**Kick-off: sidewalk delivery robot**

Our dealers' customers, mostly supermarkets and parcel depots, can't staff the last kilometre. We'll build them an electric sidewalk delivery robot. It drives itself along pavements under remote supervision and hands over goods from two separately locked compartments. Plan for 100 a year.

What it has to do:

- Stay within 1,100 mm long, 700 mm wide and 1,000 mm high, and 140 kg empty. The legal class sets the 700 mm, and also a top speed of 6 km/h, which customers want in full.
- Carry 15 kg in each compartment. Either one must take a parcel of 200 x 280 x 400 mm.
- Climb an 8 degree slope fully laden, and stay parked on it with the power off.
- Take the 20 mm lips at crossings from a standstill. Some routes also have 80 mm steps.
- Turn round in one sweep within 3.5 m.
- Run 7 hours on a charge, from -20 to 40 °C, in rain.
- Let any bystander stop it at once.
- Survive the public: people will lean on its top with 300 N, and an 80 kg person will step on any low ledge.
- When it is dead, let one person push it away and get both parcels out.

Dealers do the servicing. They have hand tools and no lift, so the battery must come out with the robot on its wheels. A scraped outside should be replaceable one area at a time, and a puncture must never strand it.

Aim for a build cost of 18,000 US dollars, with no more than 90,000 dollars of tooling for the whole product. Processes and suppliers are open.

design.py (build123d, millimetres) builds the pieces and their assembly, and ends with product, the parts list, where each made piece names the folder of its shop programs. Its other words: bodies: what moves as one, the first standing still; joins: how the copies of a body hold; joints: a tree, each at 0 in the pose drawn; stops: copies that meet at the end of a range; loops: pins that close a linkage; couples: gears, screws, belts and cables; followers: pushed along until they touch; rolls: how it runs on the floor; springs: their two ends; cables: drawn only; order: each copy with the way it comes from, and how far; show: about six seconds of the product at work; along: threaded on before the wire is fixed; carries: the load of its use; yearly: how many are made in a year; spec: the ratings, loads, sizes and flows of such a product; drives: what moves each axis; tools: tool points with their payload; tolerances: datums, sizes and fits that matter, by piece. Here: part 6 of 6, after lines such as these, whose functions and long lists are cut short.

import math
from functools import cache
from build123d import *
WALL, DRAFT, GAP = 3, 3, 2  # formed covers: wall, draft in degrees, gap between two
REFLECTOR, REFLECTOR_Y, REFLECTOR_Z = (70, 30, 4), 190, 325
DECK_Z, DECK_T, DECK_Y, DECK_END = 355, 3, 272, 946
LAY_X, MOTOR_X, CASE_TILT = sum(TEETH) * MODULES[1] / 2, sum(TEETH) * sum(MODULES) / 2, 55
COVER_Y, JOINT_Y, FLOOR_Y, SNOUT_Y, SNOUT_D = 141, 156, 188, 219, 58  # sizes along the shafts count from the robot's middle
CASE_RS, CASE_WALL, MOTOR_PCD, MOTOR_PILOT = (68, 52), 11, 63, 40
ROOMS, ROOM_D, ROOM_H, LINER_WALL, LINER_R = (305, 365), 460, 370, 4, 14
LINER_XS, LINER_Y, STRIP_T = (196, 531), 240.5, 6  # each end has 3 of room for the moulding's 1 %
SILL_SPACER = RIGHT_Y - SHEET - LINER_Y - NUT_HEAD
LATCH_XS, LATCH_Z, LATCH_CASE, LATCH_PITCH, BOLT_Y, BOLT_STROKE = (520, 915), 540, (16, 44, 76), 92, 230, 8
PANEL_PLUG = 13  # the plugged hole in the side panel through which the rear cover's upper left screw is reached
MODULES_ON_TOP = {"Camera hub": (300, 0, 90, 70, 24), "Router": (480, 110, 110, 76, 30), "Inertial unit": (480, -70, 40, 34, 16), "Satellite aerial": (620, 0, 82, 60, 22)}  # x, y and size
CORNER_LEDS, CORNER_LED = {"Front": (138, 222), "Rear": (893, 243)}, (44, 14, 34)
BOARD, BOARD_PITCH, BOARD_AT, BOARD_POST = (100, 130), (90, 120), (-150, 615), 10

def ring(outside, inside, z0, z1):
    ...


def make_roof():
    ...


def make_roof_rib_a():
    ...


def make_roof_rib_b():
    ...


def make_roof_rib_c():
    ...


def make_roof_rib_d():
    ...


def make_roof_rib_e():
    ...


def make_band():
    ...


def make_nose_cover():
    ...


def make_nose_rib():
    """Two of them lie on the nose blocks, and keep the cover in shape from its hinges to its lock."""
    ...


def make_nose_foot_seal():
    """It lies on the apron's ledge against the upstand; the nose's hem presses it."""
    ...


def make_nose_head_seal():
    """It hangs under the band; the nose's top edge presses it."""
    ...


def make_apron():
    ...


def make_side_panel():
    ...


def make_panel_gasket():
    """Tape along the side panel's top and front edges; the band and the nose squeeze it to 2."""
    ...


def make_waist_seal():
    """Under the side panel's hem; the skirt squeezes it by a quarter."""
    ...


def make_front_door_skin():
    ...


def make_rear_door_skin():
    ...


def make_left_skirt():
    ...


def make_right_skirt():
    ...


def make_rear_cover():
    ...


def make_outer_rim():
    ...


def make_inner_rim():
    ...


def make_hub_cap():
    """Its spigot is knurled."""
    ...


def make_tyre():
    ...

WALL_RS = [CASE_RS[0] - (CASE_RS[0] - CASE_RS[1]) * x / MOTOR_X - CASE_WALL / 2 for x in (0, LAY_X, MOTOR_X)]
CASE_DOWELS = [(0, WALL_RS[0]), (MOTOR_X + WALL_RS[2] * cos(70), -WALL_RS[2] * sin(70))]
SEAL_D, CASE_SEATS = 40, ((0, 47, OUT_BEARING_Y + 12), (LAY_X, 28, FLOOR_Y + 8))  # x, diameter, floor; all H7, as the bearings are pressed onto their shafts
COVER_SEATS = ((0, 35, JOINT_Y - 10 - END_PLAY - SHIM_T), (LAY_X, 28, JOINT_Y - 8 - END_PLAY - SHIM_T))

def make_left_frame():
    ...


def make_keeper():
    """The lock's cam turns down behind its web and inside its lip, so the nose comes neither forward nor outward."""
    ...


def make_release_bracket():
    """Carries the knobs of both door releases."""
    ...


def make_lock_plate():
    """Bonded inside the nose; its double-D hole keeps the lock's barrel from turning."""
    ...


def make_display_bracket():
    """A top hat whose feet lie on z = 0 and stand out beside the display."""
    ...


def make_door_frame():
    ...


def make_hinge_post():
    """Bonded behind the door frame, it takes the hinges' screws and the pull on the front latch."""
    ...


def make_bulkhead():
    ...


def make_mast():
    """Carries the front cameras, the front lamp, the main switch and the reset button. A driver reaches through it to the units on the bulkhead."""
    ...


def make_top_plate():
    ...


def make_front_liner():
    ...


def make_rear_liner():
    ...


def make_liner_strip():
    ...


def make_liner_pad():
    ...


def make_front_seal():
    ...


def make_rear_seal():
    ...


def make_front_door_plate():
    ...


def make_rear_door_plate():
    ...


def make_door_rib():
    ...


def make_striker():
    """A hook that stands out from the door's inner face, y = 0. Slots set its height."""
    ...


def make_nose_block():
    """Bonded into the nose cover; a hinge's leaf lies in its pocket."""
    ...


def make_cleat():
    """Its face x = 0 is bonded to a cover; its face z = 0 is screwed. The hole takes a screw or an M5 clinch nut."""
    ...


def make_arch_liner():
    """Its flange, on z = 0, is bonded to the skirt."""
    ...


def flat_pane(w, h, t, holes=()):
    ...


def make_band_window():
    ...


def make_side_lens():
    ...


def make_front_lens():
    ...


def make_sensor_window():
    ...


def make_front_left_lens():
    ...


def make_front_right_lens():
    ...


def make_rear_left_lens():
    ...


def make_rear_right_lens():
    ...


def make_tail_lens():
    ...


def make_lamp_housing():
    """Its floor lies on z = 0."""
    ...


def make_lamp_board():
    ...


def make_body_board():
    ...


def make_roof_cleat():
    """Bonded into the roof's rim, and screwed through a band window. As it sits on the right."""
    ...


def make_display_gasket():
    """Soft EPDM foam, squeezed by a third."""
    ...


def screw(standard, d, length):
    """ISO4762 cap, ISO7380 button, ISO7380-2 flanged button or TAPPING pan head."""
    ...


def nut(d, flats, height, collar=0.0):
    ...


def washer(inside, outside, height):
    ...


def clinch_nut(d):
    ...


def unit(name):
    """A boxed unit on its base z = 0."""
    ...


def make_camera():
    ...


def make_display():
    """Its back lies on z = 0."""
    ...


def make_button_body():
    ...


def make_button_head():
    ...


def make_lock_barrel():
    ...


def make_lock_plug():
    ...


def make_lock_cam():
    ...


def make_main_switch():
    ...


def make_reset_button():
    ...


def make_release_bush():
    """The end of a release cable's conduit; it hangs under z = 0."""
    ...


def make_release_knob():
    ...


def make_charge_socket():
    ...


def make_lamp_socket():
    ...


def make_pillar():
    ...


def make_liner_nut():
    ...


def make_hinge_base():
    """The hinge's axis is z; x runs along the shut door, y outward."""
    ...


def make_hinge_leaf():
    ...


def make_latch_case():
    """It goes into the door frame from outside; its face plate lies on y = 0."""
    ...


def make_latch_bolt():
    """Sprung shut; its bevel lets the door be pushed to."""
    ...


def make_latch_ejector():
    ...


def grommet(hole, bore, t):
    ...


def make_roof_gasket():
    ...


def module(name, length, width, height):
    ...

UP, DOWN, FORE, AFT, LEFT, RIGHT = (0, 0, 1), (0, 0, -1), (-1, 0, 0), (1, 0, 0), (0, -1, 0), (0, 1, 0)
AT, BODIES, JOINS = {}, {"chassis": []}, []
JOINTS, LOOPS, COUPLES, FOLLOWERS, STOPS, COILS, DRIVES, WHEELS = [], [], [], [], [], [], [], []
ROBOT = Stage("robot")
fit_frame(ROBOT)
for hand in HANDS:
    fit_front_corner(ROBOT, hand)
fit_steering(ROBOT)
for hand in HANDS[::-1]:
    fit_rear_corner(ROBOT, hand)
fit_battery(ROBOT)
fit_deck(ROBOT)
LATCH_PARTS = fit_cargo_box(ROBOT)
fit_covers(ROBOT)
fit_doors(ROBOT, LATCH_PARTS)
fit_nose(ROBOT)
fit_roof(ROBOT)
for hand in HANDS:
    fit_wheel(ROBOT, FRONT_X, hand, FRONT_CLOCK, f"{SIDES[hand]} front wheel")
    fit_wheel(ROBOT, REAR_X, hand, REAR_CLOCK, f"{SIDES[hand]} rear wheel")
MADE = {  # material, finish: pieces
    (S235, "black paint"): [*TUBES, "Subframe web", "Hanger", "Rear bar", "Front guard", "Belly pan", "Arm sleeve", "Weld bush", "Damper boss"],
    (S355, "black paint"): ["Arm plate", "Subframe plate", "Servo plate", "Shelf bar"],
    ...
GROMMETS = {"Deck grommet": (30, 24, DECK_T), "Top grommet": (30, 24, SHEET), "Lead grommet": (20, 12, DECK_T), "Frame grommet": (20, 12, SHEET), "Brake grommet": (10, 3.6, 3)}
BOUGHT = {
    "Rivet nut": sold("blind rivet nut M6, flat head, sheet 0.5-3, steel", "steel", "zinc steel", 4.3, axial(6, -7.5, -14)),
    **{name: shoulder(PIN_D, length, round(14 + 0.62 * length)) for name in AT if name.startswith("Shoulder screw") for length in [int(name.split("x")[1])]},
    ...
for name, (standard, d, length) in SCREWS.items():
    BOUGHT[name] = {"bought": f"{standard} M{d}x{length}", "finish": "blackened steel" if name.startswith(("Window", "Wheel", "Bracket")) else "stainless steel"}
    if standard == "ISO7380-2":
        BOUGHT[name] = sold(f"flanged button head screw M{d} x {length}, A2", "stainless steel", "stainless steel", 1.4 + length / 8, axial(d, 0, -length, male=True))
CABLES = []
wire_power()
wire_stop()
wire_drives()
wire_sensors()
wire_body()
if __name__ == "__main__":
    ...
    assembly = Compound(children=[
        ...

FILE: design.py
        *[place * piece for piece in [grommet(*GROMMETS["Deck grommet"])] for place in AT["Deck grommet"]],  # Deck grommet
        *[place * piece for piece in [grommet(*GROMMETS["Lead grommet"])] for place in AT["Lead grommet"]],  # Lead grommet
        *[place * piece for piece in [unit("Traction driver")] for place in AT["Traction driver"]],  # Traction driver
        *[place * piece for piece in [screw("ISO7380", 5, 10)] for place in AT["Button screw M5x10"]],  # Button screw M5x10
        *[place * piece for piece in [unit("Breaker")] for place in AT["Breaker"]],  # Breaker
        *[place * piece for piece in [unit("Contactor")] for place in AT["Contactor"]],  # Contactor
        *[place * piece for piece in [unit("Second contactor")] for place in AT["Second contactor"]],  # Second contactor
        *[place * piece for piece in [unit("Brake relay")] for place in AT["Brake relay"]],  # Brake relay
        *[place * piece for piece in [unit("Steering fuse")] for place in AT["Steering fuse"]],  # Steering fuse
        *[place * piece for piece in [clinch_nut(4)] for place in AT["Clinch nut M4"]],  # Clinch nut M4
        *[place * piece for piece in [unit("Feed fuse")] for place in AT["Feed fuse"]],  # Feed fuse

        *[place * piece for piece in [screw("ISO7380", 4, 10)] for place in AT["Button screw M4x10"]],  # Button screw M4x10
        *[place * piece for piece in [unit("Brake resistor")] for place in AT["Brake resistor"]],  # Brake resistor
        *[place * piece for piece in [unit("Fan")] for place in AT["Fan"]],  # Fan
        *[place * piece for piece in [unit("Speaker")] for place in AT["Speaker"]],  # Speaker
        *[place * piece for piece in [make_liner_strip()] for place in AT["Liner strip"]],  # Liner strip
        *[place * piece for piece in [make_apron()] for place in AT["Apron"]],  # Apron
        *[place * piece for piece in [make_pillar()] for place in AT["Pillar"]],  # Pillar
        *[place * piece for piece in [make_nose_foot_seal()] for place in AT["Nose foot seal"]],  # Nose foot seal
        *[place * piece for piece in [make_left_frame()] for place in AT["Left frame"]],  # Left frame
        *[place * piece for piece in [make_keeper()] for place in AT["Keeper"]],  # Keeper
        *[place * piece for piece in [grommet(*GROMMETS["Frame grommet"])] for place in AT["Frame grommet"]],  # Frame grommet
        *[place * piece for piece in [make_release_bracket()] for place in AT["Release bracket"]],  # Release bracket
        *[place * piece for piece in [make_release_bush()] for place in AT["Release bush"]],  # Release bush
        *[place * piece for piece in [make_release_knob()] for place in AT["Release knob"]],  # Release knob
        *[place * piece for piece in [washer(8, 12, 3)] for place in AT["Release nut"]],  # Release nut
        *[place * piece for piece in [make_cleat()] for place in AT["Cleat"]],  # Cleat
        *[place * piece for piece in [make_display_bracket()] for place in AT["Display bracket"]],  # Display bracket
        *[place * piece for piece in [make_display()] for place in AT["Display"]],  # Display
        *[place * piece for piece in [make_display_gasket()] for place in AT["Display gasket"]],  # Display gasket
        *[place * piece for piece in [screw("ISO7380", 4, 6)] for place in AT["Button screw M4x6"]],  # Button screw M4x6
        *[place * piece for piece in [make_door_frame()] for place in AT["Door frame"]],  # Door frame
        *[place * piece for piece in [washer(6.4, 14, SILL_SPACER)] for place in AT["Sill spacer"]],  # Sill spacer
        *[place * piece for piece in [make_hinge_post()] for place in AT["Hinge post"]],  # Hinge post
        *[place * piece for piece in [make_front_seal()] for place in AT["Front seal"]],  # Front seal
        *[place * piece for piece in [make_latch_case()] for place in AT["Latch case"]],  # Latch case
        *[place * piece for piece in [make_latch_bolt()] for place in AT["Latch bolt"]],  # Latch bolt
        *[place * piece for piece in [make_latch_ejector()] for place in AT["Latch ejector"]],  # Latch ejector
        *[place * piece for piece in [make_rear_seal()] for place in AT["Rear seal"]],  # Rear seal
        *[place * piece for piece in [make_mast()] for place in AT["Mast"]],  # Mast
        *[place * piece for piece in [unit("Traffic light camera")] for place in AT["Traffic light camera"]],  # Traffic light camera
        *[place * piece for piece in [unit("Depth camera")] for place in AT["Depth camera"]],  # Depth camera
        *[place * piece for piece in [make_main_switch()] for place in AT["Main switch"]],  # Main switch
        *[place * piece for piece in [make_reset_button()] for place in AT["Reset button"]],  # Reset button
        *[place * piece for piece in [washer(22, 29, 4)] for place in AT["Panel nut M22"]],  # Panel nut M22
        *[place * piece for piece in [make_charge_socket()] for place in AT["Charge socket"]],  # Charge socket
        *[place * piece for piece in [make_lamp_housing()] for place in AT["Lamp housing"]],  # Lamp housing
        *[place * piece for piece in [make_lamp_socket()] for place in AT["Lamp socket"]],  # Lamp socket
        *[place * piece for piece in [washer(8, 12, 2)] for place in AT["Lamp nut"]],  # Lamp nut
        *[place * piece for piece in [make_lamp_board()] for place in AT["Lamp board"]],  # Lamp board
        *[place * piece for piece in [screw("TAPPING", 2.9, 9.5)] for place in AT["Tapping screw"]],  # Tapping screw
        *[place * piece for piece in [make_bulkhead()] for place in AT["Bulkhead"]],  # Bulkhead
        *[place * piece for piece in [washer(3, 4.2, BOARD_POST)] for place in AT["Standoff"]],  # Standoff
        *[place * piece for piece in [unit("Computer")] for place in AT["Computer"]],  # Computer
        *[place * piece for piece in [unit("Converter")] for place in AT["Converter"]],  # Converter
        *[place * piece for piece in [unit("Fuse box")] for place in AT["Fuse box"]],  # Fuse box
        *[place * piece for piece in [unit("Branch fuse box")] for place in AT["Branch fuse box"]],  # Branch fuse box
        *[place * piece for piece in [unit("Safety relay")] for place in AT["Safety relay"]],  # Safety relay
        *[place * piece for piece in [make_body_board()] for place in AT["Body board"]],  # Body board
        *[place * piece for piece in [make_front_liner()] for place in AT["Front liner"]],  # Front liner
        *[place * piece for piece in [make_liner_nut()] for place in AT["Liner nut"]],  # Liner nut
        *[place * piece for piece in [make_rear_liner()] for place in AT["Rear liner"]],  # Rear liner
        *[place * piece for piece in [make_rear_cover()] for place in AT["Rear cover"]],  # Rear cover
        *[place * piece for piece in [flat_pane(*REFLECTOR)] for place in AT["Reflector"]],  # Reflector
        *[place * piece for piece in [screw("ISO7380-2", 5, 10)] for place in AT["Flange screw M5x10"]],  # Flange screw M5x10
        *[place * piece for piece in [make_side_panel()] for place in AT["Side panel"]],  # Side panel
        *[place * piece for piece in [make_panel_gasket()] for place in AT["Panel gasket"]],  # Panel gasket
        *[place * piece for piece in [make_waist_seal()] for place in AT["Waist seal"]],  # Waist seal
        *[place * piece for piece in [grommet(PANEL_PLUG, 0, WALL)] for place in AT["Panel plug"]],  # Panel plug
        *[place * piece for piece in [make_left_skirt()] for place in AT["Left skirt"]],  # Left skirt
        *[place * piece for piece in [make_side_lens()] for place in AT["Side lens"]],  # Side lens
        *[place * piece for piece in [make_arch_liner()] for place in AT["Arch liner"]],  # Arch liner
        *[place * piece for piece in [make_right_skirt()] for place in AT["Right skirt"]],  # Right skirt
        *[place * piece for piece in [make_front_door_plate()] for place in AT["Front door plate"]],  # Front door plate
        *[place * piece for piece in [make_striker()] for place in AT["Striker"]],  # Striker
        *[place * piece for piece in [make_door_rib()] for place in AT["Door rib"]],  # Door rib
        *[place * piece for piece in [make_hinge_base()] for place in AT["Hinge base"]],  # Hinge base
        *[place * piece for piece in [make_hinge_leaf()] for place in AT["Hinge leaf"]],  # Hinge leaf
        *[place * piece for piece in [make_front_door_skin()] for place in AT["Front door skin"]],  # Front door skin
        *[place * piece for piece in [make_rear_door_plate()] for place in AT["Rear door plate"]],  # Rear door plate
        *[place * piece for piece in [make_rear_door_skin()] for place in AT["Rear door skin"]],  # Rear door skin
        *[place * piece for piece in [make_nose_block()] for place in AT["Nose block"]],  # Nose block
        *[place * piece for piece in [make_nose_cover()] for place in AT["Nose cover"]],  # Nose cover
        *[place * piece for piece in [make_nose_rib()] for place in AT["Nose rib"]],  # Nose rib
        *[place * piece for piece in [make_lock_plate()] for place in AT["Lock plate"]],  # Lock plate
        *[place * piece for piece in [make_front_lens()] for place in AT["Front lens"]],  # Front lens
        *[place * piece for piece in [make_sensor_window()] for place in AT["Sensor window"]],  # Sensor window
        *[place * piece for piece in [make_lock_barrel()] for place in AT["Lock barrel"]],  # Lock barrel
        *[place * piece for piece in [make_lock_plug()] for place in AT["Lock plug"]],  # Lock plug
        *[place * piece for piece in [washer(12, 17, 3)] for place in AT["Lock nut"]],  # Lock nut
        *[place * piece for piece in [make_lock_cam()] for place in AT["Lock cam"]],  # Lock cam
        *[place * piece for piece in [screw("ISO7380", 3, 6)] for place in AT["Button screw M3x6"]],  # Button screw M3x6
        *[place * piece for piece in [make_band()] for place in AT["Band"]],  # Band
        *[place * piece for piece in [screw("ISO7380", 3, 10)] for place in AT["Window screw M3x10"]],  # Window screw M3x10
        *[place * piece for piece in [nut(3, 5.5, 2.4, 1.6)] for place in AT["Lock nut M3"]],  # Lock nut M3
        *[place * piece for piece in [make_nose_head_seal()] for place in AT["Nose head seal"]],  # Nose head seal
        *[place * piece for piece in [make_front_left_lens()] for place in AT["Front left lens"]],  # Front left lens
        *[place * piece for piece in [make_rear_left_lens()] for place in AT["Rear left lens"]],  # Rear left lens
        *[place * piece for piece in [make_front_right_lens()] for place in AT["Front right lens"]],  # Front right lens
        *[place * piece for piece in [make_rear_right_lens()] for place in AT["Rear right lens"]],  # Rear right lens
        *[place * piece for piece in [make_band_window()] for place in AT["Band window"]],  # Band window
        *[place * piece for piece in [make_tail_lens()] for place in AT["Tail lens"]],  # Tail lens
        *[place * piece for piece in [make_top_plate()] for place in AT["Top plate"]],  # Top plate
        *[place * piece for piece in [make_liner_pad()] for place in AT["Liner pad"]],  # Liner pad
        *[place * piece for piece in [grommet(*GROMMETS["Top grommet"])] for place in AT["Top grommet"]],  # Top grommet
        *[place * piece for piece in [make_camera()] for place in AT["Camera"]],  # Camera
        *[place * piece for piece in [washer(14, 19, 3)] for place in AT["Camera nut"]],  # Camera nut
        *[place * piece for piece in [screw("ISO7380", 5, 12)] for place in AT["Button screw M5x12"]],  # Button screw M5x12
        *[place * piece for piece in [module("Camera hub", *MODULES_ON_TOP["Camera hub"][2:])] for place in AT["Camera hub"]],  # Camera hub
        *[place * piece for piece in [module("Router", *MODULES_ON_TOP["Router"][2:])] for place in AT["Router"]],  # Router
        *[place * piece for piece in [module("Inertial unit", *MODULES_ON_TOP["Inertial unit"][2:])] for place in AT["Inertial unit"]],  # Inertial unit
        *[place * piece for piece in [module("Satellite aerial", *MODULES_ON_TOP["Satellite aerial"][2:])] for place in AT["Satellite aerial"]],  # Satellite aerial
        *[place * piece for piece in [module("Corner lamp", *CORNER_LED)] for place in AT["Corner lamp"]],  # Corner lamp
        *[place * piece for piece in [module("Tail lamp", *CORNER_LED)] for place in AT["Tail lamp"]],  # Tail lamp
        *[place * piece for piece in [make_roof_gasket()] for place in AT["Roof gasket"]],  # Roof gasket
        *[place * piece for piece in [make_roof()] for place in AT["Roof"]],  # Roof
        *[place * piece for piece in [make_roof_rib_a()] for place in AT["Roof rib A"]],  # Roof rib A
        *[place * piece for piece in [make_roof_rib_b()] for place in AT["Roof rib B"]],  # Roof rib B
        *[place * piece for piece in [make_roof_rib_c()] for place in AT["Roof rib C"]],  # Roof rib C
        *[place * piece for piece in [make_roof_rib_d()] for place in AT["Roof rib D"]],  # Roof rib D
        *[place * piece for piece in [make_roof_rib_e()] for place in AT["Roof rib E"]],  # Roof rib E
        *[place * piece for piece in [make_button_body()] for place in AT["Stop button body"]],  # Stop button body
        *[place * piece for piece in [make_button_head()] for place in AT["Stop button head"]],  # Stop button head
        *[place * piece for piece in [make_roof_cleat()] for place in AT["Roof cleat"]],  # Roof cleat
        *[place * piece for piece in [ring(5, 4, -6, 0)] for place in AT["Insert"]],  # Insert
        *[place * piece for piece in [screw("ISO7380", 4, 10)] for place in AT["Window screw M4x10"]],  # Window screw M4x10
        *[place * piece for piece in [make_inner_rim()] for place in AT["Inner rim"]],  # Inner rim
        *[place * piece for piece in [make_tyre()] for place in AT["Tyre"]],  # Tyre
        *[place * piece for piece in [make_outer_rim()] for place in AT["Outer rim"]],  # Outer rim
        *[place * piece for piece in [screw("ISO7380", 5, 16)] for place in AT["Button screw M5x16"]],  # Button screw M5x16
        *[place * piece for piece in [make_hub_cap()] for place in AT["Hub cap"]],  # Hub cap
        *[place * piece for piece in [washer(8.4, 21, 4)] for place in AT["Wheel washer"]],  # Wheel washer
        *[place * piece for piece in [screw("ISO7380", 8, 45)] for place in AT["Wheel bolt M8x45"]],  # Wheel bolt M8x45
    ])

DOORS = {"front door": 95, "rear door": 95}
LATCHES = ("front latch", "rear latch")
product = {
    "name": "Sidewalk delivery robot",
    "yearly": 100,
    "pieces": {name: {"folder": name.lower().replace(" ", "_"), "material": material, "finish": finish} for (material, finish), names in MADE.items() for name in names} | BOUGHT,
    "bodies": BODIES,
    "joins": JOINS,
    "joints": JOINTS,
    "loops": LOOPS,
    "couples": COUPLES,
    "followers": FOLLOWERS,
    "stops": STOPS,
    "springs": COILS,
    "drives": DRIVES,
    "tools": [{"on": f"{name} liner-1", "at": [x + room / 2, 0, DECK_Z + STRIP_T + LINER_WALL], "payload_kg": 15} for name, x, room in zip(("Front", "Rear"), LINER_XS, ROOMS)],
    "carries": [{"on": ["Front liner-1", "Rear liner-1"], "newtons": 300}],
    "rolls": {"along": list(FORE), "wheels": WHEELS},
    # Rails. The battery stands between 21 and 29.4 V, and everything on its two rails takes 32 V.
    # 25.2 V, 100 A: battery (120 A protection) > breaker, behind the locked nose > contactor > second contactor > traction driver; 16 mm2, with the return straight to the battery.
    #   The driver gives 2 x 40 A to the motors (phases and Hall sensors in one cable each), 5 V to each encoder, and CAN to the steering servo.
    #   From its supply studs 150 mm of 2.5 mm2 reach the steering fuse (10 A), and from there 1.5 mm2 the servo (8 A): 88 A at the most.
    #   The driver pre-charges itself, and sends braking current that a full battery can't take into the brake resistor.
    # 25.2 V, 10 A: the breaker's input stud > feed fuse, beside it > main switch > fuse box > computer (2.5 A), converter (4.7 A) and safety relay (1.3 A). It stays on when the breaker trips.
    #   Each of the safety relay's two input channels runs through one contact of the stop button and one of each brake lever's switch, so a lifted lever drops the drives at once, as stop does.
    #   Its four outputs hold the two contactors' coils, the driver's safe torque off, and the brake relay's supply. Its signal contact tells the computer.
    #   It arms only when the reset button behind the locked nose is pressed and let go: after switching on, after a stop and after a lever is put back.
    #   The mirror contacts of both contactors and of the brake relay lie in its feedback loop, so a welded contact bars the reset.
    #   The brake coils (0.4 A each) have no source but the brake relay, so the motors' back voltage can't hold them open: stop closes both at any speed. The driver only asks the brake relay to open them.
    # 12 V, 10 A: converter > branch fuse box > display (1 A on 2), camera hub (1.3 A on 2), router (0.5 A, and 0.55 A to each lidar with its Ethernet, on 3) and body board (3.5 A on 5).
    #   The board switches both latches, three lamps, the left and the right indicators and the fan, and reads the door switches; the tail lights go with the front lamp.
    # 5 V by USB: the computer feeds both front cameras and the speaker's amplifier; the hub feeds four band cameras, inertial unit and satellite aerial.
    # Charging, 15 A: socket > 2 x 2.5 mm2 > the battery's fused port. The charger's plug ties the third pin to minus; its own lead reaches the driver's inhibit input, which bars motors and brake release.
    # Signals: computer > CAN to driver and body board, Ethernet to the router, HDMI to the display, USB audio to the speaker. The two door releases are pull cables, and need no power.
    "cables": CABLES,
    "order": ROBOT.steps,
    "show": [
        {"move": {"roll": 500}, "seconds": 1.2},
        {"move": {"steering": 32, "left lower wishbone": 10, "right trailing arm": 8}, "seconds": 0.7},
        {"move": {"steering": -32, "left lower wishbone": 0, "right trailing arm": 0, "right lower wishbone": 10, "left trailing arm": 8}, "seconds": 1},
        {"move": {"steering": 0, "right lower wishbone": 0, "left trailing arm": 0, "roll": 900}, "seconds": 1},
        {"move": dict.fromkeys(LATCHES, BOLT_STROKE), "light": True, "seconds": 0.3},
        {"move": DOORS, "seconds": 1.2},
        {"move": dict.fromkeys(DOORS, 0), "seconds": 1},
        {"move": dict.fromkeys(LATCHES, 0), "seconds": 0.2}],
    "tolerances": {name: {"general": "ISO 2768-mK", "datums": [[0, WALL_RS[0] - 4, JOINT_Y], [seats[0][1] / 2, 0, (JOINT_Y + seats[0][2]) / 2 + deeper]],
                          "features": [{"at": [x, y, JOINT_Y + 4 * way], "d": 4, "size": "H7", "position": 0.04} for x, y in CASE_DOWELS[:1]]
                          + [{"at": [x, 0, floor - 4 * way], "d": d, "size": "H7", "position": 0.05} for x, d, floor in seats[1:]]}
                   for name, seats, way, deeper in (("Gear case", CASE_SEATS, 1, 18), ("Gear cover", (*COVER_SEATS, (MOTOR_X, MOTOR_PILOT, COVER_Y)), -1, 0))},
    "spec": {"size": [970, 638, 906], "grams": 120000, "volts": 25.2, "run_hours": 7, "use": "outdoor", "celsius": [-20, 40]},
}
